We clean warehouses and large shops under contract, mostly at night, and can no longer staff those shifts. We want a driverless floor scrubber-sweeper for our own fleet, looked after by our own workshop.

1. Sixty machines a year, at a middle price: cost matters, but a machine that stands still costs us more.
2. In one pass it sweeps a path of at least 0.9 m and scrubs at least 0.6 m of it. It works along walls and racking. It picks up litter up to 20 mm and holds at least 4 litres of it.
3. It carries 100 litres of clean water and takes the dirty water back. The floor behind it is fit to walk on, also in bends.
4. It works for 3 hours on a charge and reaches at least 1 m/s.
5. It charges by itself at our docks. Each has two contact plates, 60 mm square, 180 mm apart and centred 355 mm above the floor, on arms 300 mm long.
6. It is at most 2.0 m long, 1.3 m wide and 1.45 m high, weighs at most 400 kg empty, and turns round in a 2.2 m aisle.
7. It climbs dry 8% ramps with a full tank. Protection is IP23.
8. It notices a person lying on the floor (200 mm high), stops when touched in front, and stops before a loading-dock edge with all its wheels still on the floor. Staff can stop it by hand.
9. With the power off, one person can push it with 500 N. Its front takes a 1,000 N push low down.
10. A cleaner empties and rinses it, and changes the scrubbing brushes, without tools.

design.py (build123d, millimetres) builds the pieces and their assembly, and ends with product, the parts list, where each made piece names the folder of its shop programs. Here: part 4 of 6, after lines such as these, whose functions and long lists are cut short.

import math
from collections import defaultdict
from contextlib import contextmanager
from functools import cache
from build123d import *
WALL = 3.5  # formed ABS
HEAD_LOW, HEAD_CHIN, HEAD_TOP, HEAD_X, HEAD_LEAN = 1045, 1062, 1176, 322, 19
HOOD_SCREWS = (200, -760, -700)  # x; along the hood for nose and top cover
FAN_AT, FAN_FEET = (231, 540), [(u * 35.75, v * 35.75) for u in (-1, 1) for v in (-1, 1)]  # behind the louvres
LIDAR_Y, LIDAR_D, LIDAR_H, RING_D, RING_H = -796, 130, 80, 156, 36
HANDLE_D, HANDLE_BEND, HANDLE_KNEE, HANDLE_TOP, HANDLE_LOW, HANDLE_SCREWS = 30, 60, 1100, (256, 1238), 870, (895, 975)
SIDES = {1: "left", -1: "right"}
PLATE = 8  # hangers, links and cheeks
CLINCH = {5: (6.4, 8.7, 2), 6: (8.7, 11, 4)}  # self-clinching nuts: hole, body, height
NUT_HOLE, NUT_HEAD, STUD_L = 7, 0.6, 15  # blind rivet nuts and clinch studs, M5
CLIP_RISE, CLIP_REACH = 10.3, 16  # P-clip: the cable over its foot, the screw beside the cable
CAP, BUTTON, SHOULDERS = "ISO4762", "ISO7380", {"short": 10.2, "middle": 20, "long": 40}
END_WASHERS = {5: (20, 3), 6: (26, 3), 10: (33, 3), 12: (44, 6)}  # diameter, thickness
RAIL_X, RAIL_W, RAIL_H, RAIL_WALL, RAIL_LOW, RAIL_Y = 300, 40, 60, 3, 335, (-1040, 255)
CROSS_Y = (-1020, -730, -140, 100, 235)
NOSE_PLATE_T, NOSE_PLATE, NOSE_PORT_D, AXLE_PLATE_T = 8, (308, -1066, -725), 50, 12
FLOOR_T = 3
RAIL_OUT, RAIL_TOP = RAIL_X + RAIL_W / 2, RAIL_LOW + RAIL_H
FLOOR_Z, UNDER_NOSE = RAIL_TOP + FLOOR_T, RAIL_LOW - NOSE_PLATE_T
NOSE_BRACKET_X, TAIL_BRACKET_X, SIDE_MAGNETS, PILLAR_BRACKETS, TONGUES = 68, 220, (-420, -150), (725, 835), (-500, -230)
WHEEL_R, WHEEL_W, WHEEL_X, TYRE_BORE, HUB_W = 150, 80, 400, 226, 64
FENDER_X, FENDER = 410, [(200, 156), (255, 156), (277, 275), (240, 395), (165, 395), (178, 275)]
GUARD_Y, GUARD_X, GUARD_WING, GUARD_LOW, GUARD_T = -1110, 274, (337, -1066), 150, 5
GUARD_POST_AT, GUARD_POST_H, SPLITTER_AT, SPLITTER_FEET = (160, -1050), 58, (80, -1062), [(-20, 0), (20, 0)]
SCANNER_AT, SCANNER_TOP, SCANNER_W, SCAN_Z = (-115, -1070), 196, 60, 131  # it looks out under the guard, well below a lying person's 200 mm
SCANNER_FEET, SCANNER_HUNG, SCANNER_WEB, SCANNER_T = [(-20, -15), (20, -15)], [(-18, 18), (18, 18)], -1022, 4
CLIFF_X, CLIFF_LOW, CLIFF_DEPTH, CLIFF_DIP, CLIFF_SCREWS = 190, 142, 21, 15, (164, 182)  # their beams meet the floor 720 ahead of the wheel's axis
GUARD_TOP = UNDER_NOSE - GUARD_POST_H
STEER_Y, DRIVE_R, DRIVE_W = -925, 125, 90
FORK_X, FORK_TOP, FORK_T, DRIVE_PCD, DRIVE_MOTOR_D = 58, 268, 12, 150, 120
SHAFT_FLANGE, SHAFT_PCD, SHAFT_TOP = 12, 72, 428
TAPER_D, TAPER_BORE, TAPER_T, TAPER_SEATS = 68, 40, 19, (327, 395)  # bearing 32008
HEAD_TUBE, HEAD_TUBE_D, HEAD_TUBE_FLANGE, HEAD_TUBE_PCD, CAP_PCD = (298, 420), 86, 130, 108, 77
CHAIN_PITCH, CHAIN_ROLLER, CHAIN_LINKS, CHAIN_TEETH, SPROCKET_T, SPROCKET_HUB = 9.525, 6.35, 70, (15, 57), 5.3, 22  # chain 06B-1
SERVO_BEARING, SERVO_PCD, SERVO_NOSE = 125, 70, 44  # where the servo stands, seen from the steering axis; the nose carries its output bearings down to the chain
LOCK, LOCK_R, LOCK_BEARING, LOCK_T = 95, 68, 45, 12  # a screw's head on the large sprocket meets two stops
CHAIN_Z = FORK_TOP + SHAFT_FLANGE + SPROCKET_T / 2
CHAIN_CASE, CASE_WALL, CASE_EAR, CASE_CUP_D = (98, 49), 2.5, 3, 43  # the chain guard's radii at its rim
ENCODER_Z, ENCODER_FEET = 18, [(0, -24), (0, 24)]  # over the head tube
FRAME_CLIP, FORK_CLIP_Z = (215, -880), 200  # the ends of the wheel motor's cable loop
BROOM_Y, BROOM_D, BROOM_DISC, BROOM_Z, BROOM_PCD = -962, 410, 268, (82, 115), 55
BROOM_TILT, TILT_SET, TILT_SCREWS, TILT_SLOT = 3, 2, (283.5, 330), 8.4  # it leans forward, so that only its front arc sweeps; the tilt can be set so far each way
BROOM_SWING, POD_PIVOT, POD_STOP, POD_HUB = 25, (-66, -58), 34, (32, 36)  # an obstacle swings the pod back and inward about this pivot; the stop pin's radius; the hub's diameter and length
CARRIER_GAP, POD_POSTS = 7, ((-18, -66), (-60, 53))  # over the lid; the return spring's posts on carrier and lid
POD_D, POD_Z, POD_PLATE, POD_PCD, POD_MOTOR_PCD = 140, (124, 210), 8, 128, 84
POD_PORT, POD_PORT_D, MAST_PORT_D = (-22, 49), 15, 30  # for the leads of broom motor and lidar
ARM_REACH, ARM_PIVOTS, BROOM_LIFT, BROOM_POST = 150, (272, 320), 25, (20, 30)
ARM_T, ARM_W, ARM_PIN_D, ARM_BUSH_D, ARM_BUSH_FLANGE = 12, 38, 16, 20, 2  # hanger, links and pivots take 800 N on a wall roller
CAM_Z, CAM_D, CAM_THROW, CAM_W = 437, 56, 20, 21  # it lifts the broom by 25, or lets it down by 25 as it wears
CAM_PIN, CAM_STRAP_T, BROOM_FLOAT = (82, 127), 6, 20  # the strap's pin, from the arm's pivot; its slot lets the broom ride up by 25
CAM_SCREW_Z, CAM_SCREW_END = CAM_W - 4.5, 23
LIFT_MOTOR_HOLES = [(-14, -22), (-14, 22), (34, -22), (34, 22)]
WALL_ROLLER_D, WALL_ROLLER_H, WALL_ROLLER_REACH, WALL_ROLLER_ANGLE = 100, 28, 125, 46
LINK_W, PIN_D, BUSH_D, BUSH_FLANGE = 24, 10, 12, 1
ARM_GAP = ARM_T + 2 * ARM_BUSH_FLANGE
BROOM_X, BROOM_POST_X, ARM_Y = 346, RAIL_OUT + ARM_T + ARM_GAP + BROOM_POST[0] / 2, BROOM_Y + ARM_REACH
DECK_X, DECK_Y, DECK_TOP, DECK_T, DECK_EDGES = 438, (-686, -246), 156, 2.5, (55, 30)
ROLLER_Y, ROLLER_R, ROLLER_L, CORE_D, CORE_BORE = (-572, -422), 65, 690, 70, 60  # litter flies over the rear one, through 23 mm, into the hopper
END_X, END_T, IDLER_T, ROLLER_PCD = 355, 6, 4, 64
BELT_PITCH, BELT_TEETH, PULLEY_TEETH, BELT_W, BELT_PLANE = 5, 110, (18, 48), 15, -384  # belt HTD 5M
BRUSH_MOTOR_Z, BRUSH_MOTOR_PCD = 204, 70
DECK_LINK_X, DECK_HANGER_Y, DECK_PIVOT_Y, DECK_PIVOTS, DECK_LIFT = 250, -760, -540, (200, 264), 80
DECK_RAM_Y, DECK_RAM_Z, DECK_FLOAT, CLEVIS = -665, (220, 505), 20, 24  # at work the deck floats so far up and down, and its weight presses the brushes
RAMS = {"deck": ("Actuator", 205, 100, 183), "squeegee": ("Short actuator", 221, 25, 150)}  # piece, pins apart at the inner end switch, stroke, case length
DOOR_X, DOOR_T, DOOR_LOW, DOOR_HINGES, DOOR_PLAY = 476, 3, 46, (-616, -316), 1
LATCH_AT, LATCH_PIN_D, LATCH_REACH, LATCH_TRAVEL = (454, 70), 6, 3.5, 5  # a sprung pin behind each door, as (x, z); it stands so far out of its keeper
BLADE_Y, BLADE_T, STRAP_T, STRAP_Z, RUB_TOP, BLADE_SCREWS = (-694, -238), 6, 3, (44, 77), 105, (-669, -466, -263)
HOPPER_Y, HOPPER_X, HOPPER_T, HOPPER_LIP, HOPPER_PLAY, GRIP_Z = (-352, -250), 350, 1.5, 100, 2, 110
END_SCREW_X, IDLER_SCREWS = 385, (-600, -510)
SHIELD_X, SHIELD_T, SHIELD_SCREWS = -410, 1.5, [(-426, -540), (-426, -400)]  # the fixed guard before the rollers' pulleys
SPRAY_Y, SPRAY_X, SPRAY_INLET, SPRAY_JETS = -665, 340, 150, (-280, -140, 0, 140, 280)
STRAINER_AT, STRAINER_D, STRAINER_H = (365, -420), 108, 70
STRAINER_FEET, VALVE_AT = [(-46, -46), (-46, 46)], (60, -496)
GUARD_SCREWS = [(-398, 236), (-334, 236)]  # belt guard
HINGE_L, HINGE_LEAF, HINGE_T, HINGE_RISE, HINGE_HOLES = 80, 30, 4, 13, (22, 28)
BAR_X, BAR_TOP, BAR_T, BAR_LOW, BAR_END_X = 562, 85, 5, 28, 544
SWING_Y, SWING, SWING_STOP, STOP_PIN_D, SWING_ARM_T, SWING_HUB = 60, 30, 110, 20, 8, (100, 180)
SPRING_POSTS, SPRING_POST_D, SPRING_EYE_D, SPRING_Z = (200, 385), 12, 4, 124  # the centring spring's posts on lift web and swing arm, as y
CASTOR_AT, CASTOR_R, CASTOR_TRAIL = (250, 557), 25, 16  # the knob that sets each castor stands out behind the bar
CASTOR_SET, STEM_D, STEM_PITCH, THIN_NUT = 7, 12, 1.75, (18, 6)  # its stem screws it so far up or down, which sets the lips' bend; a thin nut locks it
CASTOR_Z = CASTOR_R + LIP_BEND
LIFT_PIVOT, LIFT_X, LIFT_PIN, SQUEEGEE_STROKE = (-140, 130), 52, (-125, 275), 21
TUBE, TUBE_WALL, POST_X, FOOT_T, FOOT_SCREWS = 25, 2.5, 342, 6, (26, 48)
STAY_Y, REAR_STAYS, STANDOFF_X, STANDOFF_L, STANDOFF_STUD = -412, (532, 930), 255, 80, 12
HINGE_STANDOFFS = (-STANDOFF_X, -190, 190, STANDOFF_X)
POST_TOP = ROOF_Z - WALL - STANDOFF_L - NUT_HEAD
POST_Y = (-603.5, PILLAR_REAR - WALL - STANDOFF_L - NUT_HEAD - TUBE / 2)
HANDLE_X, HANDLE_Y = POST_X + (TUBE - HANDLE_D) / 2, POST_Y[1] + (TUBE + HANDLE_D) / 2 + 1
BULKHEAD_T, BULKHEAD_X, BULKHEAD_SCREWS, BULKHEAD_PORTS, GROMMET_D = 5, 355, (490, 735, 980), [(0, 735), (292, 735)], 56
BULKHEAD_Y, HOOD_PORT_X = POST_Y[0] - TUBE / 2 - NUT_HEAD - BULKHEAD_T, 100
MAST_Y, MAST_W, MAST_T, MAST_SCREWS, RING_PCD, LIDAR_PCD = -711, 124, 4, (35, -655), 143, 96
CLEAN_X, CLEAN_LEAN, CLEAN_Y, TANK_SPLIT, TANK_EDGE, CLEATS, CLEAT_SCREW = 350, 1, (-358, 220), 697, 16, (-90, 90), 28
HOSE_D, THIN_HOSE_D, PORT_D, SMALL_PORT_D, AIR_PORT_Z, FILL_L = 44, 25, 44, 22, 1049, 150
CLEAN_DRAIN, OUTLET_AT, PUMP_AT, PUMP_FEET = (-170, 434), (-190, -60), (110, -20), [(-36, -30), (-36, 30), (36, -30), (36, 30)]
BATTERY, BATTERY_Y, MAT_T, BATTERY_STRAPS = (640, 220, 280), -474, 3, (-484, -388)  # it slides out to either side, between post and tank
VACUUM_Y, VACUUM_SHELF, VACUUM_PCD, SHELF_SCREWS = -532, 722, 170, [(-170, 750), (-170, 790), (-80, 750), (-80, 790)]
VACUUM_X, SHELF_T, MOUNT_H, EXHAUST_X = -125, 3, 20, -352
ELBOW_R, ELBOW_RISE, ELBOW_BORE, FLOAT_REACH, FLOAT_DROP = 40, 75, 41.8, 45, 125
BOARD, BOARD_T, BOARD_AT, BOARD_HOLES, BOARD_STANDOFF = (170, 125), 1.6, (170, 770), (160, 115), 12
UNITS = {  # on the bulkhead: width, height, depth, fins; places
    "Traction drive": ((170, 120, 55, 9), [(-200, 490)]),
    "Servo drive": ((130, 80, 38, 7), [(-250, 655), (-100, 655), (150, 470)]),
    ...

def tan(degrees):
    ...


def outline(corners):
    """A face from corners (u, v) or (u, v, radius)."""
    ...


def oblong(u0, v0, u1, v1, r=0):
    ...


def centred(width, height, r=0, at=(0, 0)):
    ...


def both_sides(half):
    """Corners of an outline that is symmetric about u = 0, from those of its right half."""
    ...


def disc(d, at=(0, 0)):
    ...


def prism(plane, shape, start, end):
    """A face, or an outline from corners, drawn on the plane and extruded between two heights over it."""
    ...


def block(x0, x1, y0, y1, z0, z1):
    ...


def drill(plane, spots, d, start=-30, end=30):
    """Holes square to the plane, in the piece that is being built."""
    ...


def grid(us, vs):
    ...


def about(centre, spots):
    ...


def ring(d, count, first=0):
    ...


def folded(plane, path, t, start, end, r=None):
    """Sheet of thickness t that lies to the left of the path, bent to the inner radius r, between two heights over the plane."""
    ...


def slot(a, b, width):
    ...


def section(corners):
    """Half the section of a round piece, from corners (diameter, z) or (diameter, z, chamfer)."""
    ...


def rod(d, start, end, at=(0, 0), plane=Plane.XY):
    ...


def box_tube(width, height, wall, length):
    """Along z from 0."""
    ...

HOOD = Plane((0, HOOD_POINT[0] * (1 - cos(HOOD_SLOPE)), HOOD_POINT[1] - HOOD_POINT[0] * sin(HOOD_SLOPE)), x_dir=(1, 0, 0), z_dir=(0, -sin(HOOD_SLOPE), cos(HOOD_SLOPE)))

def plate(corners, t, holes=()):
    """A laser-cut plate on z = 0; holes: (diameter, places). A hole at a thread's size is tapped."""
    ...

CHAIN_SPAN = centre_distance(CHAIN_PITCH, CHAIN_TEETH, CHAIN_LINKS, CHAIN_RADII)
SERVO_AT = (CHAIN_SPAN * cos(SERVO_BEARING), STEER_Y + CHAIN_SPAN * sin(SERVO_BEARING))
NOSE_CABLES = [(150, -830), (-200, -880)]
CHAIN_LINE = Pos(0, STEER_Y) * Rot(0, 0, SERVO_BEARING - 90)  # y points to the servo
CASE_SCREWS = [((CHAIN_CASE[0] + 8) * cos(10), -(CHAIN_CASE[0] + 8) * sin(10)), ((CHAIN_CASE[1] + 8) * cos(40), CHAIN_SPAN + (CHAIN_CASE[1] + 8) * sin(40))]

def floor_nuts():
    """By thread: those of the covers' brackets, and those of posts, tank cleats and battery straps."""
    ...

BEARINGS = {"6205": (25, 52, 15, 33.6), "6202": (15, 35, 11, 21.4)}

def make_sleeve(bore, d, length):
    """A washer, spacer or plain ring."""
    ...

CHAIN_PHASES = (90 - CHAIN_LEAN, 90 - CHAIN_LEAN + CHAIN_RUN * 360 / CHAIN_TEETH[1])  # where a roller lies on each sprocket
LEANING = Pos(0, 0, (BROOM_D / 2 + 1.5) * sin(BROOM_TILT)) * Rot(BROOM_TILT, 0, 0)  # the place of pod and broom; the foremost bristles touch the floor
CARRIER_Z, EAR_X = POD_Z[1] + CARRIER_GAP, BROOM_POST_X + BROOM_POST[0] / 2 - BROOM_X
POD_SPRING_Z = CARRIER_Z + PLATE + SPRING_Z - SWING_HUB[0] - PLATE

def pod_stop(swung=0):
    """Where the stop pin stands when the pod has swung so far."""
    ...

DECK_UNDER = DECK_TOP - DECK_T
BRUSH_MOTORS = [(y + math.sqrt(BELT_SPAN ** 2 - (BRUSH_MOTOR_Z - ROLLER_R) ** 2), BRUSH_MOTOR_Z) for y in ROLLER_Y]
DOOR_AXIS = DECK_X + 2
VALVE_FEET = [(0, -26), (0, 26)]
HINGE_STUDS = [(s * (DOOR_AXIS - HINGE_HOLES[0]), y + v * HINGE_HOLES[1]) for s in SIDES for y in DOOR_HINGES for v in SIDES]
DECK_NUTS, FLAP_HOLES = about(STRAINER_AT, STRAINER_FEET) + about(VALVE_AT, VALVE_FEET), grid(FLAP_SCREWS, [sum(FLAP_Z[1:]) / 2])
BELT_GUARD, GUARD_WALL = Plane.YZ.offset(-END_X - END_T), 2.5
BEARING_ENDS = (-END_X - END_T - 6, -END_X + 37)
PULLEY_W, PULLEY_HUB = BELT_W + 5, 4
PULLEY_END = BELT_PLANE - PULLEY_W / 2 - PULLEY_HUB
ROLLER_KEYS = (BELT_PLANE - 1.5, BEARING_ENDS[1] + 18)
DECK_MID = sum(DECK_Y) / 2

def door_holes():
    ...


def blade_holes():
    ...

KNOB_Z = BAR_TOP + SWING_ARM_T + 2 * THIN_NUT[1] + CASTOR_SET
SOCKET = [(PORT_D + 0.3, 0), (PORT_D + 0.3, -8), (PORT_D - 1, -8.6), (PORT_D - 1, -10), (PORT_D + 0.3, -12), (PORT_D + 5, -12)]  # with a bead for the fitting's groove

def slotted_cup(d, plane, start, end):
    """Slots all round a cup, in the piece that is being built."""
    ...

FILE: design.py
def make_float_cage():
    """An elbow whose cage hangs down, which is +y; the ball rises to the seat at the cage's top."""
    down = Plane((0, 0, FLOAT_REACH), z_dir=(0, 1, 0))
    with BuildPart() as cage:
        revolve(section([*SOCKET, (PORT_D + 5, FLOAT_REACH), (0, FLOAT_REACH), (0, 0)]))
        add([rod(PORT_D + 8, -26, 28, plane=down), rod(64, 28, FLOAT_DROP, plane=down)])
        add([rod(34, 0, FLOAT_REACH), rod(38, -22, 34, plane=down), rod(60, 32, FLOAT_DROP - 2, plane=down)], mode=Mode.SUBTRACT)
        slotted_cup(64, down, 38, FLOAT_DROP - 6)
    return cage.part


def make_filler_elbow():
    """It is pushed over the filling pipe, whose end is the origin, and turns its mouth up."""
    path = Wire([Edge.make_line((0, -30, 0), (0, 0, 0)), Edge.make_tangent_arc((0, 0, 0), (0, 1, 0), (0, ELBOW_R, ELBOW_R)), Edge.make_line((0, ELBOW_R, ELBOW_R), (0, ELBOW_R, ELBOW_RISE))])
    with BuildPart() as elbow:
        sweep(Plane.XZ.offset(30) * (disc(ELBOW_BORE + 10) - disc(ELBOW_BORE)), path)
    return elbow.part


def make_vented_bung():
    """Lets air into the clean tank as the pump draws from it."""
    with BuildPart() as bung:
        revolve(section([(38, -18), (HOSE_D, -18, 2), (HOSE_D, 0), (62, 0), (62, 12, 2), (2, 12), (2, 8), (38, 8)]))
    return bung.part


def make_float_ball():
    with BuildPart() as ball:
        Sphere(25)
    return ball.part


def make_tank_cleat():
    with BuildPart() as cleat:
        add(folded(Plane.XZ, [(-70 * tan(CLEAN_LEAN), 70), (0, 0), (44, 0)], 3, -25, 25))
        drill(Plane.XY, [(CLEAT_SCREW, 0)], 6.6)
    return cleat.part


def make_solution_pump():
    """Hangs from z = 0."""
    with BuildPart() as pump:
        add([prism(Plane.XY, centred(88, 76, 6), -5, 0), block(-24, 24, -22, 22, -20, 0), rod(56, -45, 50, (0, -42), Plane.XZ), prism(Plane.XZ, centred(62, 62, 12, (0, -42)), 50, 88), rod(13, -55, 55, (-70, -42), Plane.YZ)])
        drill(Plane.YZ, [(-70, -42)], 9, -60, 60)
        drill(Plane.XY, PUMP_FEET, 5.5, -6, 1)
    return pump.part


# ---------------------------------------------------------------- upper frame, bulkhead and electrics
def upper_tube(length, holes):
    """Along z; holes: (way, diameter, z), each through one wall."""
    with BuildPart() as tube:
        add(box_tube(TUBE, TUBE, TUBE_WALL, length))
        for way, d, z in holes:
            drill(Plane((0, 0, z), z_dir=way), [(0, 0)], d, 0, TUBE)
    return tube.part


POST_LOW = FLOOR_Z + FOOT_T


def make_front_post():
    return upper_tube(POST_TOP - POST_LOW, [((0, -1, 0), NUT_HOLE, z - POST_LOW) for z in BULKHEAD_SCREWS])


def make_rear_post():
    return upper_tube(POST_TOP - POST_LOW, [((0, -1, 0), NUT_HOLE, z - POST_LOW) for z in PILLAR_BRACKETS])


def make_top_rail():
    return upper_tube(POST_Y[1] - POST_Y[0] - TUBE, [((0, 1, 0), NUT_HOLE, POST_Y[1] - TUBE / 2 - SIDE_MAGNETS[1])])


def make_stay(spots=(-STANDOFF_X, STANDOFF_X)):
    half = POST_X - TUBE / 2
    return upper_tube(2 * half, [((0, 1, 0), NUT_HOLE, half + x) for x in spots])


def make_hinge_stay():
    return make_stay(HINGE_STANDOFFS)


def make_post_foot():
    return plate(oblong(-16, -15, FOOT_SCREWS[1] + 12, 15, 4), FOOT_T, [(6.6, grid(FOOT_SCREWS, [0]))])


def make_handle_lug():
    return plate(oblong(POST_Y[1] - 8, HANDLE_SCREWS[0] - 16, HANDLE_Y + 14, HANDLE_SCREWS[1] + 16, 5), FOOT_T, [(6, grid([HANDLE_Y], HANDLE_SCREWS))])


BULKHEAD = Plane.XZ.offset(-BULKHEAD_Y)


def unit_holes(size):
    return grid((6 - size[0] / 2, size[0] / 2 - 6), (8 - size[1] / 2, size[1] / 2 - 8))[::3 if size[0] < 150 else 1]


def board_holes():
    return grid((-BOARD_HOLES[0] / 2, BOARD_HOLES[0] / 2), (-BOARD_HOLES[1] / 2, BOARD_HOLES[1] / 2))


def on_hood(along, over):
    point = HOOD.from_local_coords((0, along, over))
    return point.Y, point.Z


def make_bulkhead():
    x, nose, cover = HOOD_SCREWS
    knee = HOOD.offset(-WALL).intersect(Axis((0, BULKHEAD_Y + BULKHEAD_T, 0), (0, 0, 1)))
    with BuildPart() as bulkhead:
        add(folded(Plane.YZ, [(knee.Y, POST_LOW + 12), (knee.Y, knee.Z), on_hood(nose - 14, -WALL)], BULKHEAD_T, -BULKHEAD_X, BULKHEAD_X, 8))
        add(prism(BULKHEAD, both_sides([(BULKHEAD_X, 0), (BULKHEAD_X, 995), (300, 1005), (300, 1200)]), -10, 5) + block(-300, 300, -900, BULKHEAD_Y - 5, 0, 1200), mode=Mode.INTERSECT)
        drill(BULKHEAD, grid((POST_X, -POST_X), BULKHEAD_SCREWS), 5.5, -5, 1)
        drill(BULKHEAD, [p for size, places in UNITS.values() for at in places for p in about(at, unit_holes(size))], 4, -5, 1)
        drill(BULKHEAD, about(BOARD_AT, board_holes()), 3, -5, 1)
        drill(BULKHEAD, SHELF_SCREWS, 5, -5, 1)
        drill(BULKHEAD, BULKHEAD_PORTS, GROMMET_D, -5, 1)
        drill(HOOD, grid((x, -x), (nose, cover)) + [(s * MAST_SCREWS[0], MAST_SCREWS[1]) for s in SIDES], 5, -10, 0)
        drill(HOOD, [(s * HOOD_PORT_X, cover) for s in SIDES], MAST_PORT_D, -10, 0)  # cables to the head
    return bulkhead.part


def make_mast():
    top, heel = HEAD_TOP - WALL, HOOD.offset(MAST_T - WALL).intersect(Axis((0, MAST_Y, 0), (0, 0, 1)))
    with BuildPart() as mast:
        add(folded(Plane.YZ, [on_hood(MAST_SCREWS[1] + 14, MAST_T - WALL), (MAST_Y, heel.Z), (MAST_Y, top), (LIDAR_Y - 62, top)], MAST_T, -MAST_W / 2, MAST_W / 2))
        drill(HOOD, [(s * MAST_SCREWS[0], MAST_SCREWS[1]) for s in SIDES], 5.5, -5, 3)
        drill(Plane.XY.offset(top), about((0, LIDAR_Y), ring(RING_PCD, 4, 45)), 4, -5, 1)
        drill(Plane.XY.offset(top), [(0, LIDAR_Y)], MAST_PORT_D, -5, 1)
    return mast.part


def make_unit(name):
    """An electronic unit on its base plate, with its plugs at the lower side."""
    w, h, depth, fins = size = UNITS[name][0]
    with BuildPart() as unit:
        add([prism(Plane.XY, centred(w, h, 3), 0, 4), prism(Plane.XY, centred(w - 26, h - 4, 4), 4, depth)])
        add([block(x - 1.5, x + 1.5, -h / 2, h / 2, depth - 9, depth) for x in [(k + 1) * (w - 26) / (fins + 1) - w / 2 + 13 for k in range(fins)]] or [block(-15, 15, -10, 10, depth - 1, depth)], mode=Mode.SUBTRACT)
        add([block(s * 15 - 11, s * 15 + 11, -h / 2 - 10, 2 - h / 2, 8, 24) for s in SIDES])
        drill(Plane.XY, unit_holes(size), 4.5)
    return unit.part


def make_power_board():
    return plate(centred(*BOARD), BOARD_T, [(3.2, board_holes())])


GROMMETS = {"Grommet": (GROMMET_D, BULKHEAD_T), "Hood grommet": (MAST_PORT_D, BULKHEAD_T), "Mast grommet": (MAST_PORT_D, MAST_T + WALL), "Nose grommet": (NOSE_PORT_D, NOSE_PLATE_T), "Pod grommet": (POD_PORT_D, POD_PLATE)}


def make_grommet(d, t):
    """For a hole of that diameter in a wall that lies under z = 0."""
    with BuildPart() as grommet:
        revolve(section([(d - 8, -t - 2), (d, -t - 2), (d + 1.6, -t), (d, -t), (d, 0), (d + 4, 0), (d + 4, 2), (d - 8, 2)]))
    return grommet.part


def make_fan():
    with BuildPart() as fan:
        extrude(outline(centred(80, 80, 4)) - disc(76), 25)
        add([rod(32, 0, 23), block(-39, 39, -2, 2, 0, 3), block(-2, 2, -39, 39, 0, 3)])
        add([prism(Plane.YZ.rotated((0, 0, 360 * k / 7)), [(-8, 5), (-7, 5), (8, 22), (7, 22)], 12, 35) for k in range(7)])
        add([block(-39, 39, -1, 1, 25, 26.5), block(-1, 1, -39, 39, 25, 26.5), *[prism(Plane.XY, disc(d) - disc(d - 3), 25, 26.5) for d in (22, 36, 50, 64)]])  # finger guard
        drill(Plane.XY, FAN_FEET, 3.8)
    return fan.part


def make_battery():
    w, d, h = BATTERY
    with BuildPart() as battery:
        extrude(outline(centred(w, d, 10)), h)
        chamfer(battery.edges().group_by(Axis.Z)[-1], 4)
        add([rod(22, h, h + 16, (x, -50)) for x in (90, 190)])  # M8 terminals
        add(block(-200, -150, 25, 55, h, h + 12))  # plug of the management board
    return battery.part


def make_battery_mat():
    return plate(centred(BATTERY[0] - 10, BATTERY[1] - 10, 10), MAT_T)


def make_battery_strap():
    x, h = BATTERY[0] / 2, BATTERY[2] + MAT_T
    with BuildPart() as strap:
        add(folded(Plane.XZ, [(-x - 32, 0), (-x, 0), (-x, h), (x, h), (x, 0), (x + 32, 0)], 2, -20, 20))
        drill(Plane.XY, [(s * (x + 20), 0) for s in SIDES], 6.6)
    return strap.part


def make_vacuum_shelf():
    y = BULKHEAD_Y + BULKHEAD_T
    with BuildPart() as shelf:
        add(folded(Plane.YZ, [(y, VACUUM_SHELF + 83), (y, VACUUM_SHELF), (VACUUM_Y + 105, VACUUM_SHELF)], SHELF_T, VACUUM_X - 92, VACUUM_X + 92))
        drill(BULKHEAD, SHELF_SCREWS, 5.5, -10, 0)
        drill(Plane.XY, about((VACUUM_X, VACUUM_Y), ring(VACUUM_PCD, 3, 90)), CLINCH[6][0], VACUUM_SHELF, VACUUM_SHELF + SHELF_T)
        drill(Plane.XY, [(VACUUM_X, VACUUM_Y)], 90, VACUUM_SHELF, VACUUM_SHELF + SHELF_T)  # cooling air
    return shelf.part


def make_rubber_mount():
    with BuildPart() as mount:
        add([rod(20, 0, MOUNT_H), rod(6, -8, 0)])
        drill(Plane.XY, [(0, 0)], 6, MOUNT_H - 10, MOUNT_H)
    return mount.part


def make_vacuum_motor():
    """Two-stage bypass blower, standing on z = 0; it sucks at the top."""
    with BuildPart() as motor:
        revolve(section([(0, 0), (100, 0), (100, 85), (145, 90), (145, 160, 8), (38, 165), (38, 195), (32, 195), (32, 120), (0, 120)]))
        add([prism(Plane.XY, slot((0, 0), p, 24), 0, 4) for p in ring(VACUUM_PCD, 3, 90)])
        add(rod(38, -115, -40, (0, 125), Plane.YZ))
        drill(Plane.YZ, [(0, 125)], 32, -115, 0)
        drill(Plane.XY, ring(VACUUM_PCD, 3, 90), 6.6)
    return motor.part


def make_silencer():
    return make_sleeve(36.5, 70, 70)


# ---------------------------------------------------------------- assembly: places, bodies, joins, joints and order
UP, DOWN, FORWARD, REARWARD, LEFT, RIGHT = (Vector(v) for v in ((0, 0, 1), (0, 0, -1), (0, -1, 0), (0, 1, 0), (1, 0, 0), (-1, 0, 0)))
HERE = Location()
PLACES, BODIES, SCREWS, STEPS = defaultdict(list), defaultdict(list, frame=[]), {}, [[]]
JOINS, JOINTS, LOOPS, COUPLES, SPRINGS, STOPS, DRIVES = [], [], [], [], [], [], []


def xyz(v):
    return [round(c, 5) for c in Vector(v)]


def at(origin, z=UP, x=None):
    return Plane(origin, x_dir=x, z_dir=z).location


def on(plane, u=0, v=0, over=0):
    return plane.location * Pos(u, v, over)


def twin(s, place, flat=None):
    """A place on the left, or its image on the right; a flat piece of that thickness is turned over."""
    if s > 0:
        return place
    plane = Plane(place).offset(flat or 0)
    origin, x, z = (Vector(-v.X, v.Y, v.Z) for v in (plane.origin, plane.x_dir, plane.z_dir))
    return at(origin, z if flat is None else -z, x)


def edgewise(s, x, t, y=0, z=0):
    """The place of a plate that stands along the robot, from x outward."""
    return twin(s, at((x, y, z), LEFT, REARWARD), t)


def put(name, place=HERE, body="frame"):
    PLACES[name].append(place)
    BODIES[body].append(f"{name}-{len(PLACES[name])}")
    return BODIES[body][-1]


def step(copies, way, travel, **more):
    """way: where the copies come from, or a list of moves from their place outward."""
    STEPS[-1].append({"put": copies, **({"path": [xyz(v) for v in way]} if isinstance(way, list) else {"from": xyz(way), "travel": travel}), **more})


def join(copy, **hows):
    JOINS.extend([copy, other, how] for how, others in hows.items() for other in ([others] if isinstance(others, str) else others))


def fit(name, place, way, travel=60, body="frame", **hows):
    copy = put(name, place, body)
    step([copy], way, travel)
    join(copy, **hows)
    return copy


def unit(parts, way, travel=60):
    """The parts of one bought unit, each as (name, place, body)."""
    copies = [put(*part) for part in parts]
    step(copies, way, travel)
    return copies


@contextmanager
def aside(name, way, travel=0, **more):
    STEPS.append([])
    yield
    steps = STEPS.pop()
    STEPS[-1].append({"group": name, "steps": steps})
    step(["@" + name], way, travel, **more)


def screw(standard, d, length, place, spots=((0, 0),), body="frame", beyond=()):
    """Screws whose heads bear on the place's z = 0; beyond: the rest of their way, where it is narrow."""
    name = f"{'Cap' if standard == CAP else 'Button'} screw M{d}x{length}"
    SCREWS[name] = f"{standard} M{d}x{length}"
    copies = [put(name, place * Pos(u, v), body) for u, v in spots]
    out = Plane(place).z_dir
    step(copies, [out * (length + 2), *beyond] if beyond else out, length + 2)
    return copies


def several(name, place, spots, body="frame", way=1, **hows):
    """Nuts or studs at the spots of a place; they come from its +z side, or with way -1 from the other."""
    copies = [put(name, place * Pos(u, v), body) for u, v in spots]
    step(copies, Plane(place).z_dir * way, STUD_L + 2)
    for copy in copies:
        join(copy, **hows)


def under(z, spots):
    """The place of a face that looks down, and the spots on it."""
    return at((0, 0, z), DOWN, LEFT), [(x, -y) for x, y in spots]


def end_screw(d, length, place, body):
    """A thick washer and a screw in the end of a shaft; like every shoulder screw and set screw, it is set with threadlocker."""
    fit(f"End washer M{d}", place, Plane(place).z_dir, 10, body)
    screw(CAP, d, length, place * Pos(0, 0, END_WASHERS[d][1]), body=body)


def bearing(size, place, way, inner, outer, travel=30, **hows):
    rings = unit([(f"Bearing {size} inner", place, inner), (f"Bearing {size} outer", place, outer)], way, travel)
    join(rings[1], **hows)
    return rings


def bushed(link, places, body, bush="Link bush", travel=18):
    for place in places:
        fit(bush, place, -Plane(place).z_dir, travel, body, press=link)


def pivot(place, body, length="short"):
    return fit(f"Shoulder screw {length}", place, Plane(place).z_dir, SHOULDERS[length] + 15, body)


def clevis(y, z, body):
    place = at((CLEVIS / 2 + PLATE, y, z), RIGHT)
    pivot(place, body, "long")
    fit("Lock nut M8", place * Rot(180, 0, 0), LEFT, 15, body)


def hinge(name, base, body, origin, axis, **more):
    JOINTS.append({"name": name, "type": "hinge", "on": base, "moves": body, "at": xyz(origin), "axis": xyz(axis), **more})


def loop(a, b, origin):
    LOOPS.append({"between": [a, b], "at": xyz(origin), "axis": xyz(LEFT)})


def drive(joint, by, rated, peak, speed, **more):
    DRIVES.append({"joint": joint, "by": by, "rated": rated, "peak": peak, "speed": speed, **more})


def actuator(name, rear, eye, carrier, lifts, rating):
    """A linear actuator that is pinned to the carrier and runs from one end switch to the other; rear and eye: its pins, as (y, z); lifts: 1 if running out lifts, or -1."""
    (kind, shut, stroke, _), a, b = RAMS[name], Vector(0, *rear), Vector(0, *eye)
    along, ends = (b - a).normalized(), sorted(lifts * (shut + run - math.dist(rear, eye)) for run in (0, stroke))
    parts = unit([(f"{kind} {part}", at(p, along, LEFT.cross(along)), f"{name} {part}") for part, p in (("case", a), ("rod", b))], UP, 400)
    clevis(*eye, carrier)
    hinge(f"{name} case", "frame", f"{name} case", a, LEFT)
    JOINTS.append({"name": f"{name} lift", "type": "slide", "on": f"{name} case", "moves": f"{name} rod", "at": xyz(b), "axis": xyz(along * lifts), "range": ends})
    loop(f"{name} rod", carrier, b)
    drive(f"{name} lift", parts, *rating, brake=True)  # it has no brake, but a lead screw that locks itself


def weld_frame():
    """MAG fillet welds; every cut edge is deburred before the coat."""
    z, half = RAIL_LOW + RAIL_H / 2, RAIL_X - RAIL_W / 2
    rails = {s: fit("Frame rail", at((s * RAIL_X, RAIL_Y[0], z), REARWARD, RIGHT), UP, 100) for s in [1]}
    members = [fit("Cross member" if k else "Front member", at((-half, y, z), LEFT, REARWARD), UP, 100, weld=rails[1]) for k, y in enumerate(CROSS_Y)]
    rails[-1] = fit("Frame rail", at((-RAIL_X, RAIL_Y[0], z), REARWARD, RIGHT), UP, 100, weld=members)
    nose = fit("Nose plate", Pos(0, 0, UNDER_NOSE), DOWN, weld=[*rails.values(), *members[:2]])
    with aside("floor", UP, 60):
        floor = fit("Floor plate", Pos(0, 0, RAIL_TOP), UP, weld=[*rails.values(), *members[2:]])
        for d, spots in floor_nuts().items():
            several(f"Clinch nut M{d}", *under(RAIL_TOP, spots), press=floor)
        several("Clinch stud", *under(FLOOR_Z, about(PUMP_AT, PUMP_FEET)), way=-1, press=floor)
    for s in SIDES:
        fit("Axle plate", edgewise(s, RAIL_OUT, AXLE_PLATE_T), DOWN, 100, weld=rails[s])
        fit("Broom hanger", edgewise(s, RAIL_OUT, ARM_T, ARM_Y), UP, 250, weld=rails[s])
        fit("Deck hanger", edgewise(s, DECK_LINK_X, PLATE, DECK_HANGER_Y), DOWN, weld=nose)
        fit("Actuator cheek", edgewise(s, CLEVIS / 2, PLATE), UP, 150, weld=members[1])
        hanger = fit("Lift hanger", edgewise(s, LIFT_X, PLATE, LIFT_PIVOT[0]), DOWN, weld=members[2])
        fit("Hanger gusset", twin(s, at((LIFT_X + PLATE, LIFT_PIVOT[0] + PLATE / 2, 0), FORWARD, LEFT), PLATE), DOWN, 250, weld=[hanger, members[2]])
        fit("Anchor lug", edgewise(s, CLEVIS / 2, PLATE, CROSS_Y[3]), DOWN, weld=members[3])
        fit("Fender", edgewise(s, FENDER_X, FLOOR_T), DOWN, weld=floor)
    several("Rivet nut", Pos(0, CROSS_Y[0], RAIL_TOP), grid((NOSE_BRACKET_X, -NOSE_BRACKET_X), [0]), crimp=members[0])
    stops = {s: fit("Steering stop", Pos(0, STEER_Y) * Rot(0, 0, LOCK_BEARING + s * LOCK) * at((LOCK_R - s * LOCK_T / 2, 0, 0), LEFT * s, REARWARD * s), DOWN, weld=nose) for s in SIDES}
    fit("Dock bracket", HERE, DOWN, weld=floor)
    return floor, nose, stops


def fit_rear_wheel(s):
    name, out, width = f"{SIDES[s]} wheel", LEFT * s, BEARINGS["6205"][2]
    axis = at((s * WHEEL_X, 0, WHEEL_R), out)
    fit("Stub axle", axis, out)
    end_screw(12, 25, at((s * RAIL_OUT, 0, WHEEL_R), -out), "frame")
    with aside(name, out, 120):
        wheel, tyre = unit([("Rear wheel", axis, name), ("Rear tyre", axis, name)], out)
        bearing("6205", axis * Pos(0, 0, -HUB_W / 2), -out, "frame", name, press=wheel)
        fit("Wheel spacer", axis * Pos(0, 0, width - HUB_W / 2), out)
        bearing("6205", axis * Pos(0, 0, HUB_W / 2 - width), out, "frame", name, press=wheel)
    end_screw(10, 20, axis * Pos(0, 0, HUB_W / 2), "frame")
    fit("Hub cap", axis, out, 40, name, press=wheel)
    hinge(name, "frame", name, axis.position, LEFT)
    return [name, tyre]


def fit_steering(nose, stops):
    axis, wheel = Pos(0, STEER_Y), at((0, STEER_Y, DRIVE_R), LEFT, REARWARD)
    with aside("head tube", UP, 150):
        tube = fit("Head tube", axis, UP)
        for z, way in zip(TAPER_SEATS, (DOWN, UP)):
            cup, _ = unit([("Taper cup", at((0, STEER_Y, z), way), "frame"), ("Taper cone", at((0, STEER_Y, z), way), "fork")], way)
            join(cup, press=tube)
        fit("Shaft seal", axis * Pos(0, 0, HEAD_TUBE[0]), DOWN, press=tube)
    screw(CAP, 8, 20, axis * Pos(0, 0, RAIL_LOW + 12), ring(HEAD_TUBE_PCD, 4))
    with aside("fork", DOWN, 250):
        fit("Fork", axis, UP, body="fork")
        shaft = fit("Steering shaft", axis, UP, body="fork")
        large = fit("Large sprocket", axis * Pos(0, 0, CHAIN_Z), UP, 160, "fork")
        screw(CAP, 8, 25, axis * Pos(0, 0, CHAIN_Z + SPROCKET_T / 2), ring(SHAFT_PCD, 4, 45), "fork")
        [lug] = screw(CAP, 8, 10, axis * Pos(0, 0, CHAIN_Z + SPROCKET_T / 2), ring(2 * LOCK_R, 1, LOCK_BEARING), "fork")
        motor, hub, tyre = unit([("Wheel drive", wheel, "fork"), ("Wheel drive hub", wheel, "drive wheel"), ("Drive tyre", wheel, "drive wheel")], RIGHT, 240)
        screw(CAP, 8, 20, wheel * Pos(0, 0, FORK_X + PLATE), ring(DRIVE_PCD, 6), "fork")
    fit("Shaft nut", axis * Pos(0, 0, TAPER_SEATS[1] + TAPER_T), UP, body="fork")
    fit("Encoder magnet", axis * Pos(0, 0, SHAFT_TOP), UP, body="fork", glue=shaft)
    fit("Encoder cap", axis * Pos(0, 0, HEAD_TUBE[1]), UP)
    screw(CAP, 4, 12, axis * Pos(0, 0, HEAD_TUBE[1] + 4), ring(CAP_PCD, 2, 45))
    fit("Steering encoder", axis * Pos(0, 0, HEAD_TUBE[1] + ENCODER_Z), UP)
    screw(CAP, 4, 8, axis * Pos(0, 0, HEAD_TUBE[1] + ENCODER_Z + 3), ENCODER_FEET)

    servo_axis, toward = Pos(*SERVO_AT), SERVO_BEARING + 180
    keyed = servo_axis * Rot(0, 0, toward + CHAIN_PHASES[0])
    servo = unit([("Steering servo", CHAIN_LINE * Pos(0, CHAIN_SPAN, RAIL_LOW), "frame"), ("Steering servo shaft", keyed * Pos(0, 0, RAIL_LOW), "servo shaft")], UP, 130)
    screw(CAP, 6, 16, *under(UNDER_NOSE, about(SERVO_AT, ring(SERVO_PCD, 4, SERVO_BEARING + 45))))
    small = fit("Small sprocket", keyed * Pos(0, 0, CHAIN_Z), DOWN, 27, "servo shaft")
    end_screw(6, 16, at((*SERVO_AT, CHAIN_Z - SPROCKET_HUB), DOWN), "servo shaft")
    chain = put("Steering chain", servo_axis * Pos(0, 0, CHAIN_Z) * Rot(0, 0, toward))
    STEPS[-1].append({"put": [chain], "in_place": "wound"})  # and closed with its joining link
    for (s, side), away in zip(SIDES.items(), ([REARWARD * 300, DOWN * 300], [FORWARD * 400])):
        fit(f"Chain guard {side}", CHAIN_LINE, [Plane(CHAIN_LINE).x_dir * s * 110, *away])
        place, spots = under(UNDER_NOSE - CASE_EAR, [(s * u, v) for u, v in CASE_SCREWS])
        screw(CAP, 5, 10, CHAIN_LINE * place, spots, beyond=[DOWN * 85, REARWARD * 300, DOWN * 300])
    for place, body in ((at((*FRAME_CLIP, UNDER_NOSE), DOWN, LEFT), "frame"), (at((FORK_X + FORK_T, STEER_Y, FORK_CLIP_Z), LEFT, REARWARD), "fork")):
        fit("Cable clip", place, Plane(place).z_dir, 30, body)
        screw(CAP, 5, 8, place * Pos(CLIP_REACH, 0, 1.8), body=body)
    several("Nose grommet", Pos(0, 0, RAIL_LOW), NOSE_CABLES, snap=nose)
    hinge("steering", "frame", "fork", (0, STEER_Y, FORK_TOP), UP, range=[-LOCK, LOCK])
    STOPS.extend({"joint": "steering", "at": s * LOCK, "between": [lug, stop]} for s, stop in stops.items())
    hinge("servo shaft", "frame", "servo shaft", (*SERVO_AT, CHAIN_Z), UP)
    hinge("drive wheel", "fork", "drive wheel", wheel.position, LEFT)
    COUPLES.append({"follows": "servo shaft", "drive": "steering", "between": [small, large], "belt": chain})
    drive("steering", servo, 100, 200, 90)  # 0.64 N m x 50 x 57 / 15, less losses
    drive("drive wheel", [motor, hub], 80, 160, 550, brake=True)  # 2.9 N m x 30
    return ["drive wheel", tyre]


def fit_guard():
    with aside("scanner", [DOWN * 10, FORWARD * 200]):
        fit("Scanner bracket", HERE, UP)
        fit("Safety scanner", Pos(*SCANNER_AT, SCANNER_TOP), DOWN)
        screw(CAP, 5, 10, Pos(*SCANNER_AT, SCANNER_TOP + SCANNER_T), SCANNER_FEET)
    screw(CAP, 5, 12, Pos(*SCANNER_AT, RAIL_LOW), SCANNER_HUNG)
    spots = [(s * GUARD_POST_AT[0], GUARD_POST_AT[1]) for s in SIDES]
    for spot in spots:
        fit("Guard post", Pos(*spot, GUARD_TOP), DOWN)
    screw(CAP, 8, 20, Pos(0, 0, RAIL_LOW), spots)
    with aside("guard", FORWARD, 150):
        guard = fit("Guard", HERE, FORWARD, 150)
        for s in SIDES:
            fit("Cliff sensor", Pos(s * CLIFF_X, GUARD_Y + GUARD_T), REARWARD)
            screw(CAP, 4, 25, at((s * CLIFF_X, GUARD_Y + GUARD_T + CLIFF_DEPTH, 0), REARWARD, UP), grid(CLIFF_SCREWS, [0]))
        fit("Sensor splitter", Pos(*SPLITTER_AT, GUARD_TOP), UP)
        screw(CAP, 4, 8, Pos(*SPLITTER_AT, GUARD_TOP + 3), SPLITTER_FEET)
        fit("Bumper pad", HERE, FORWARD, glue=guard)
    for spot in spots:
        screw(CAP, 8, 20, at((*spot, GUARD_TOP - GUARD_T), DOWN))

def on_pod(s, spot, z, flat=None):
    """A place on the left pod, or its image on the right."""
    return twin(s, Pos(BROOM_X, BROOM_Y) * LEANING * Pos(*spot, z), flat)


def fit_pod(s):
    """Motor, wall roller and broom, hung from their carrier; a spring holds them out against a stop."""
    side = SIDES[s]
    carrier, pod, broom, roller = (f"{side} {name}" for name in ("carrier", "pod", "broom", "wall roller"))
    turned = Pos(s * BROOM_X, BROOM_Y) * LEANING * Rot(0, 0, 90 - s * (90 + WALL_ROLLER_ANGLE))
    base, top, up = POD_Z[0] + POD_PLATE, POD_Z[1], Plane(LEANING).z_dir
    fit("Pod base", turned * Pos(0, 0, POD_Z[0]), up, body=pod)
    motor = unit([("Broom motor", turned * Pos(0, 0, base), pod), ("Broom motor shaft", turned * Pos(0, 0, base), broom)], up)
    screw(CAP, 5, 16, turned * at((0, 0, POD_Z[0]), DOWN, LEFT), ring(POD_MOTOR_PCD, 4, 45), pod)
    fit("Pod tube", turned * Pos(0, 0, base), up, 90, pod)
    lid = fit("Pod lid", on_pod(s, (0, 0), top - POD_PLATE, POD_PLATE), up, body=pod)
    stop = fit("Pod stop pin", on_pod(s, pod_stop(), top), up, body=pod, weld=lid)
    fit("Pod spring post", on_pod(s, POD_POSTS[1], POD_SPRING_Z - SPRING_Z), up, body=pod, weld=lid)
    fit("Pod grommet", on_pod(s, POD_PORT, top), up, 12, pod, snap=lid)
    screw(CAP, 5, 90, turned * Pos(0, 0, top), ring(POD_PCD, 3, 60), pod)
    wall = turned * Pos(WALL_ROLLER_REACH, 0, base)
    fit("Wall roller", wall, up, body=roller)
    pivot(wall, pod, "middle")
    with aside(carrier, up, 40):
        bent = fit(f"Broom carrier {side}", Pos(s * BROOM_X, BROOM_Y) * LEANING, up, body=carrier)
        hub = fit("Pod hub", on_pod(s, POD_PIVOT, top + ARM_BUSH_FLANGE), up, body=carrier, weld=bent)
        fit("Short spring post", on_pod(s, POD_POSTS[0], POD_SPRING_Z - SPRING_Z), up, body=carrier, weld=bent)
        pin = on_pod(s, POD_PIVOT, top)
        bushed(hub, [pin, pin * Pos(0, 0, POD_HUB[1] + 2 * ARM_BUSH_FLANGE) * Rot(180, 0, 0)], carrier, "Arm bush")
    fit("Pod pivot", pin, up, 60, pod)
    fit("Thin nut M12", pin * Pos(0, 0, -POD_PLATE) * Rot(180, 0, 0), -up, 12, pod)
    a, b = (on_pod(s, spot, POD_SPRING_Z).position for spot in POD_POSTS)
    along = (b - a).normalized()
    a, b = a + along * SPRING_POST_D / 2, b - along * SPRING_POST_D / 2
    SPRINGS.append({"copy": fit("Pod spring", at(a, along), up, body=carrier), "from": [carrier, xyz(a)], "to": [pod, xyz(b)]})
    fit("Broom hub", turned, -up, body=broom)
    end_screw(6, 16, turned * at((0, 0, BROOM_Z[0] + 8), DOWN), broom)
    unit([("Broom disc", turned, broom), ("Broom bristles", turned, broom)], -up)
    screw(CAP, 6, 16, turned * at((0, 0, BROOM_Z[1] - 16), DOWN, LEFT), ring(BROOM_PCD, 3, 60), broom)
    hinge(f"{broom} swing", carrier, pod, pin.position, up * s, range=[0, BROOM_SWING])
    STOPS.extend({"joint": f"{broom} swing", "at": end, "between": [stop, bent]} for end in (0, BROOM_SWING))
    hinge(broom, pod, broom, (turned * Pos(0, 0, BROOM_Z[1])).position, up * -s)
    hinge(roller, pod, roller, wall.position, up)
    drive(broom, motor, 7, 18, 600)  # 0.29 N m x 30
    return bent


def fit_broom(s):
    side, out = SIDES[s], LEFT * s
    arm, link, post, broom, cam, strap = (f"{side} {name}" for name in ("broom arm", "broom link", "broom post", "broom", "cam", "cam strap"))
    inner, outer = s * (RAIL_OUT + ARM_T), s * (RAIL_OUT + ARM_T + ARM_GAP)
    shaft, seat = (at((s * RAIL_OUT, ARM_Y, CAM_Z), out, way) for way in (UP, REARWARD))
    with aside(broom, [FORWARD * 25, DOWN * 300]):
        upright_bar = fit("Broom post", Pos(s * BROOM_POST_X, BROOM_Y), UP, body=post)
        for piece, body, z in zip(("Broom link", "Broom arm"), (link, arm), ARM_PIVOTS):
            rear, fore = at((inner, ARM_Y, z), out), at((outer, BROOM_Y, z - BROOM_LIFT / 2), -out)
            with aside(body, -out, 30):
                lever = fit(piece, edgewise(s, RAIL_OUT + ARM_T + ARM_BUSH_FLANGE, ARM_T, ARM_Y, z), out, body=body)
                bushed(lever, [rear, fore], body, "Arm bush")
            fit("Arm pivot", fore, -out, 36, post)
            hinge(body, "frame", body, rear.position, RIGHT)
        hinge(post, arm, post, (outer, BROOM_Y, ARM_PIVOTS[1] - BROOM_LIFT / 2), LEFT)
        with aside(f"{side} pod", [out * 1, DOWN * 150]):
            carrier = fit_pod(s)
        ear = s * (BROOM_X + EAR_X + PLATE)
        _, clamp = screw(CAP, 8, 25, at((ear, BROOM_Y, 0), out, UP), grid(TILT_SCREWS, [0]), post)
    hinge(f"{broom} tilt", post, f"{side} carrier", (ear, BROOM_Y, TILT_SCREWS[0]), LEFT, range=[-TILT_SET, TILT_SET], holds_by=[carrier, upright_bar], after={f"{broom} lift": 90})
    STOPS.extend({"joint": f"{broom} tilt", "at": end, "between": [clamp, carrier]} for end in (-TILT_SET, TILT_SET))
    for z in ARM_PIVOTS:
        fit("Arm pivot", at((inner, ARM_Y, z), out), out, 36)
    pin = at((outer + s * (CAM_STRAP_T - 0.5), ARM_Y + CAM_PIN[0], ARM_PIVOTS[1] + CAM_PIN[1]), -out)
    pivot(pin, arm, "middle")
    worm = unit([("Lift motor", seat, "frame"), ("Lift motor shaft", shaft, cam)], -out, 40)
    screw(CAP, 4, 12, seat * Rot(180, 0, 0) * Pos(0, 0, 4), LIFT_MOTOR_HOLES)
    fit("Lift cam", shaft * Pos(0, 0, ARM_T + ARM_BUSH_FLANGE), out, body=cam)
    fit("Cam set screw", shaft * at((CAM_SCREW_END, 0, ARM_T + ARM_BUSH_FLANGE + CAM_SCREW_Z), LEFT), UP, 50, cam)
    fit("Cam strap", edgewise(s, abs(outer) - 1, CAM_STRAP_T, ARM_Y, CAM_Z + CAM_THROW), out, 20, strap)
    fit("Lock nut M8", pin * Rot(180, 0, 0), out, 15, arm)
    hinge(strap, cam, strap, (outer, ARM_Y, CAM_Z + CAM_THROW), LEFT)
    hinge(f"{broom} lift", "frame", cam, shaft.position, RIGHT, range=[-90, 90])  # at work it is let down until the broom's current shows that the bristles bear
    loop(link, post, (outer, BROOM_Y, ARM_PIVOTS[0] - BROOM_LIFT / 2))
    loop(strap, arm, pin.position)
    drive(f"{broom} lift", worm, 7, 14, 90, brake=True)  # it has no brake, but a worm that locks itself


def fit_roller_drive(name, y, motor_at):
    """A brush's shaft in the drive plate, and its motor and belt."""
    (a, b), width, rotor = BEARING_ENDS, BEARINGS["6202"][2], f"{name} motor"
    axis, motor_axis = at((0, y, ROLLER_R), LEFT, REARWARD), at((0, *motor_at), LEFT, REARWARD)
    keys = [axis * at((4.5, 0, z), LEFT, UP) for z in ROLLER_KEYS]
    with aside(f"{name} bearing", RIGHT, 150):
        housing = fit("Bearing housing", axis, LEFT, body="deck")
        bearing("6202", axis * Pos(0, 0, a), RIGHT, name, "deck", press=housing)
        fit("Bearing spacer", axis * Pos(0, 0, a + width), LEFT, body=name)
        bearing("6202", axis * Pos(0, 0, b - width), LEFT, name, "deck", press=housing)
    screw(CAP, 5, 12, axis * Pos(0, 0, a) * Rot(0, 180, 0), ring(ROLLER_PCD, 3, 90), "deck")
    with aside(f"{name} shaft", [LEFT * 110, DOWN * 150]):
        fit("Roller shaft", axis, LEFT, body=name)
        fit("Shaft key", keys[1], REARWARD, 10, name)
        fit("Drive dog", axis, LEFT, body=name)
        end_screw(5, 12, axis * Pos(0, 0, b + 33), name)
    fit("Pulley spacer", axis * Pos(0, 0, BELT_PLANE + PULLEY_W / 2), RIGHT, 80, name)
    fit("Shaft key", keys[0], [REARWARD * 10, DOWN * 100], body=name)
    large = fit("Roller pulley", axis * Pos(0, 0, BELT_PLANE), RIGHT, 80, name)
    motor = unit([("Brush motor", motor_axis * Pos(0, 0, -END_X), "deck"), ("Brush motor shaft", motor_axis * Pos(0, 0, -END_X), rotor)], [LEFT * 55, UP * 150])
    screw(CAP, 5, 16, motor_axis * Pos(0, 0, -END_X - END_T) * Rot(0, 180, 0), ring(BRUSH_MOTOR_PCD, 4, 45), "deck")
    small = fit("Motor pulley", motor_axis * Pos(0, 0, BELT_PLANE), RIGHT, 80, rotor)
    for place, body in ((axis, name), (motor_axis, rotor)):
        end_screw(5, 12, place * Pos(0, 0, PULLEY_END) * Rot(0, 180, 0), body)
    belt = put("Brush belt", at((BELT_PLANE, *motor_at), LEFT, axis.position - motor_axis.position), "deck")
    STEPS[-1].append({"put": [belt], "in_place": "wound"})  # it is endless, and goes on together with the motor's pulley
    hinge(name, "deck", name, axis.position, LEFT)
    hinge(rotor, "deck", rotor, (-END_X, *motor_at), LEFT)
    COUPLES.append({"follows": rotor, "drive": name, "between": [small, large], "belt": belt})
    drive(name, motor, 5.7, 13, 5700)  # 2.25 N m x 48 / 18, less losses
    return axis


def torque_hinges(name, kind, places, base, axis, screws, seat, **more):
    """Two hinges that carry a door or lid; screws: the lengths in the fixed and the moving leaves, or none where a leaf sits on studs."""
    for place in places:
        leaves = unit([(f"{kind} fixed leaf", place, base), (f"{kind} moving leaf", place, name)], UP)
        for way, body, length in zip((-1, 1), (base, name), screws):
            face, spots = place * Pos(0, 0, HINGE_T), grid([way * HINGE_HOLES[0]], (HINGE_HOLES[1], -HINGE_HOLES[1]))
            if length:
                screw(BUTTON, 5, length, face, spots, body)
            else:
                several("Lock nut M5", face, spots, body)
    hinge(name, base, name, (place * Pos(0, 0, HINGE_RISE)).position, axis, range=[0, 90], holds_by=leaves, **more)
    STOPS.append({"joint": name, "at": 90, "between": [leaves[1], seat]})


def fit_deck_door(s, housing):
    door, latch, out, turned = f"{SIDES[s]} door", f"{SIDES[s]} latch", LEFT * s, Rot(0, 0, 90 - 90 * s)
    with aside(door, out, 100):
        place = Pos(0, DECK_MID) * turned
        panel = fit("Deck door", place, out, body=door)
        top, spots = under(DECK_TOP - DOOR_T, door_holes())
        several("Clinch nut M5", place * top, spots, door, press=panel)
        several("Clinch nut M5", place * at((DOOR_X - DOOR_T, 0, 0), RIGHT, FORWARD), [(-y, z) for y, z in blade_holes()], door, press=panel)
        fit("Rub bar", edgewise(s, DOOR_X, PLATE, DECK_MID), out, body=door, glue=panel)
        fit("Side blade", edgewise(s, DOOR_X, BLADE_T, DECK_MID), out, body=door)
        fit("Blade strap", edgewise(s, DOOR_X + BLADE_T, STRAP_T, DECK_MID), out, body=door)
        screw(BUTTON, 5, 16, twin(s, at((DOOR_X + BLADE_T + STRAP_T, DECK_MID, sum(STRAP_Z) / 2), LEFT, REARWARD)), [(y, 0) for y, _ in blade_holes()], door)
    torque_hinges(door, "Door hinge", [Pos(s * DOOR_AXIS, y, DECK_TOP) * turned for y in DOOR_HINGES], "deck", FORWARD * s, (None, 10), housing, after={latch: LATCH_TRAVEL})
    seat = at((s * LATCH_AT[0], DECK_Y[1], LATCH_AT[1]), REARWARD, out)
    unit([("Latch body", seat, "deck"), ("Latch pin", seat, latch)], REARWARD, 15)
    JOINTS.append({"name": latch, "type": "slide", "on": "deck", "moves": latch, "at": xyz(seat.position), "axis": xyz(REARWARD), "range": [0, LATCH_TRAVEL], "holds_by": "hand"})  # its spring is inside it


def fit_deck():
    top, spray = Pos(0, 0, DECK_TOP), at((0, SPRAY_Y, DECK_UNDER - 6), LEFT, REARWARD)
    with aside("deck", DOWN, 400):
        housing = fit("Deck housing", HERE, UP, body="deck")
        several("Clinch stud", Pos(0, 0, DECK_UNDER), HINGE_STUDS, "deck", -1, press=housing)  # flush underneath, where hopper and idler slide out
        several("Clinch nut M5", *under(DECK_UNDER, DECK_NUTS), "deck", press=housing)
        wall = fit("Drive plate", edgewise(-1, END_X, END_T), RIGHT, 120, "deck", weld=housing)
        several("Clinch nut M5", at((0, DECK_Y[0] + DECK_T, 0), REARWARD, RIGHT), FLAP_HOLES, "deck", press=housing)
        ledge = fit("Hopper ledge", HERE, DOWN, body="deck", weld=[wall, housing])
        fit("Deflector", HERE, DOWN, 160, "deck", weld=[wall, housing])
        fit("Motor plate", edgewise(-1, END_X, END_T), UP, body="deck", weld=housing)
        for s in SIDES:
            fit("Deck bracket", edgewise(s, DECK_LINK_X, PLATE, DECK_PIVOT_Y), UP, body="deck", weld=housing)
            fit("Deck lug", edgewise(s, CLEVIS / 2, PLATE, DECK_RAM_Y), UP, body="deck", weld=housing)
            fit("Latch keeper", twin(s, Plane.XZ.offset(-DECK_Y[1] - END_T).location, END_T), REARWARD, body="deck", weld=housing)
        with aside("spray bar", DOWN, 180):
            bar = fit("Spray bar", spray, UP, body="deck", weld=housing)
            fit("Spray inlet", Pos(SPRAY_INLET, SPRAY_Y, DECK_UNDER - 2.5), UP, body="deck", weld=bar)
            for s in SIDES:
                fit("Tube plug", at(spray.position + LEFT * s * SPRAY_X, LEFT * s), LEFT * s, 20, "deck", weld=bar)
        rollers = {name: fit_roller_drive(name, y, motor_at) for name, y, motor_at in zip(("front roller", "rear roller"), ROLLER_Y, BRUSH_MOTORS)}
        fit("Belt guard", HERE, UP, 120, "deck")
        screw(CAP, 5, 10, at((-END_X - END_T - GUARD_WALL, 0, 0), RIGHT, FORWARD), [(-y, z) for y, z in GUARD_SCREWS], "deck")
        with aside("shield", RIGHT, 100):
            shield = fit("Pulley shield", HERE, RIGHT, body="deck")
            several("Clinch nut M5", *under(DECK_UNDER - SHIELD_T, SHIELD_SCREWS), "deck", press=shield)
        screw(BUTTON, 5, 8, top, SHIELD_SCREWS, "deck")
        for name, axis in rollers.items():
            unit([("Roller core", axis, name), ("Roller bristles", axis, name)], LEFT, 820)
        with aside("idler", LEFT, 150):
            idler = fit("Idler plate", HERE, LEFT, body="deck")
            several("Clinch nut M6", *under(DECK_UNDER - IDLER_T, grid([END_SCREW_X], IDLER_SCREWS)), "deck", press=idler)
            for name, axis in rollers.items():
                pin = fit("Idler pin", axis, RIGHT, body="deck")
                screw(BUTTON, 8, 16, axis * Pos(0, 0, END_X + IDLER_T), body="deck")
                with aside(f"{name} idler", RIGHT, 40):
                    hub = fit("Idler hub", axis, RIGHT, body=name)
                    race, _ = bearing("6202", axis * Pos(0, 0, ROLLER_L / 2 - BEARINGS["6202"][2]), LEFT, "deck", name, press=hub)
                join(race, press=pin)
        with aside("hopper", LEFT, 820):
            tray = fit("Hopper", HERE, UP, body="deck", rests=ledge)  # a drawer, which the left door keeps in
            ends = {s: fit("Hopper end", edgewise(s, HOPPER_X, HOPPER_T), LEFT * s, body="deck", weld=tray) for s in SIDES}
            fit("Hopper grip", HERE, LEFT, body="deck", weld=ends[1])
        several("Thumb screw", top, grid([END_SCREW_X], IDLER_SCREWS), "deck")
        flap = Plane.XZ.offset(-DECK_Y[0])
        fit("Front flap", flap.location, FORWARD, body="deck")
        fit("Flap strap", on(flap, over=STRAP_T), FORWARD, body="deck")
        screw(BUTTON, 5, 12, on(flap, over=2 * STRAP_T), FLAP_HOLES, "deck")
        for name, spot, feet in (("Strainer", STRAINER_AT, STRAINER_FEET), ("Water valve", VALVE_AT, VALVE_FEET)):
            fit(name, top * Pos(*spot), UP, body="deck")
            screw(BUTTON, 5, 8, top * Pos(*spot, 3.5), feet, "deck")
        for s in SIDES:
            fit_deck_door(s, housing)
        pins = []
        for s, (level, z) in grid(SIDES, list(zip(("lower", "upper"), DECK_PIVOTS))):
            link = f"{SIDES[s]} {level} link"
            fore, rear = at((s * DECK_LINK_X, DECK_HANGER_Y, z + DECK_LIFT / 2), RIGHT * s), at((s * DECK_LINK_X, DECK_PIVOT_Y, z), RIGHT * s)
            with aside(link, RIGHT * s, 40):
                bushed(fit("Deck link", edgewise(s, DECK_LINK_X - BUSH_FLANGE - PLATE, PLATE, DECK_HANGER_Y, fore.position.Z), UP, body=link), [fore, rear], link)
            pivot(rear, "deck")
            hinge(link, "frame", link, fore.position, LEFT)
            if pins:
                loop(link, "deck", rear.position)
            else:
                hinge("deck", link, "deck", rear.position, LEFT)
            pins.append(fore)
        actuator("deck", (DECK_RAM_Y, DECK_RAM_Z[1]), (DECK_RAM_Y, DECK_RAM_Z[0]), "deck", -1, (1500, 2000, 12))
    for pin in pins:
        pivot(pin, "frame")
    clevis(DECK_RAM_Y, DECK_RAM_Z[1], "frame")


def fit_pump():
    fit("Solution pump", Pos(*PUMP_AT, RAIL_TOP), DOWN, 100)
    several("Lock nut M5", *under(RAIL_TOP - 5, about(PUMP_AT, PUMP_FEET)))


def fit_castor(s, carrier):
    """With the squeegee raised and the nut run back, the knob screws the castor up or down."""
    stem, fork, wheel, lock = (f"{SIDES[s]} castor{name}" for name in (" height", " swivel", "", " lock"))
    spot, turn = Pos(s * CASTOR_AT[0], CASTOR_AT[1]), 360 * CASTOR_SET / STEM_PITCH
    axle = spot * at((0, CASTOR_TRAIL, CASTOR_Z), LEFT)
    shank, *_ = unit([("Castor stem", spot, stem), ("Castor fork", spot, fork), ("Castor wheel", axle, wheel)], DOWN)
    nut = fit("Thin nut M12", spot * Pos(0, 0, BAR_TOP + SWING_ARM_T), UP, 45, lock)
    jam = fit("Thin nut M12", spot * Pos(0, 0, KNOB_Z - THIN_NUT[1]), UP, 30, stem)
    fit("Castor knob", spot * Pos(0, 0, KNOB_Z), UP, 30, stem)
    thread_ = {"type": "screw", "at": xyz(spot.position + UP * BAR_TOP), "axis": xyz(UP), "pitch": STEM_PITCH, "holds_by": [nut, carrier]}
    JOINTS.append({"name": stem, "on": "squeegee", "moves": stem, "range": [-turn, turn], "after": {"squeegee lift": SQUEEGEE_STROKE, lock: turn}, **thread_})
    JOINTS.append({"name": lock, "on": stem, "moves": lock, "range": [0, turn], **thread_})
    STOPS.extend([{"joint": stem, "at": turn, "between": [shank, carrier]}, {"joint": lock, "at": 0, "between": [nut, carrier]}, {"joint": lock, "at": turn, "between": [nut, jam]}])
    hinge(fork, stem, fork, spot.position + UP * (BAR_TOP - CASTOR_SET - 14), UP)
    hinge(wheel, fork, wheel, axle.position, LEFT)
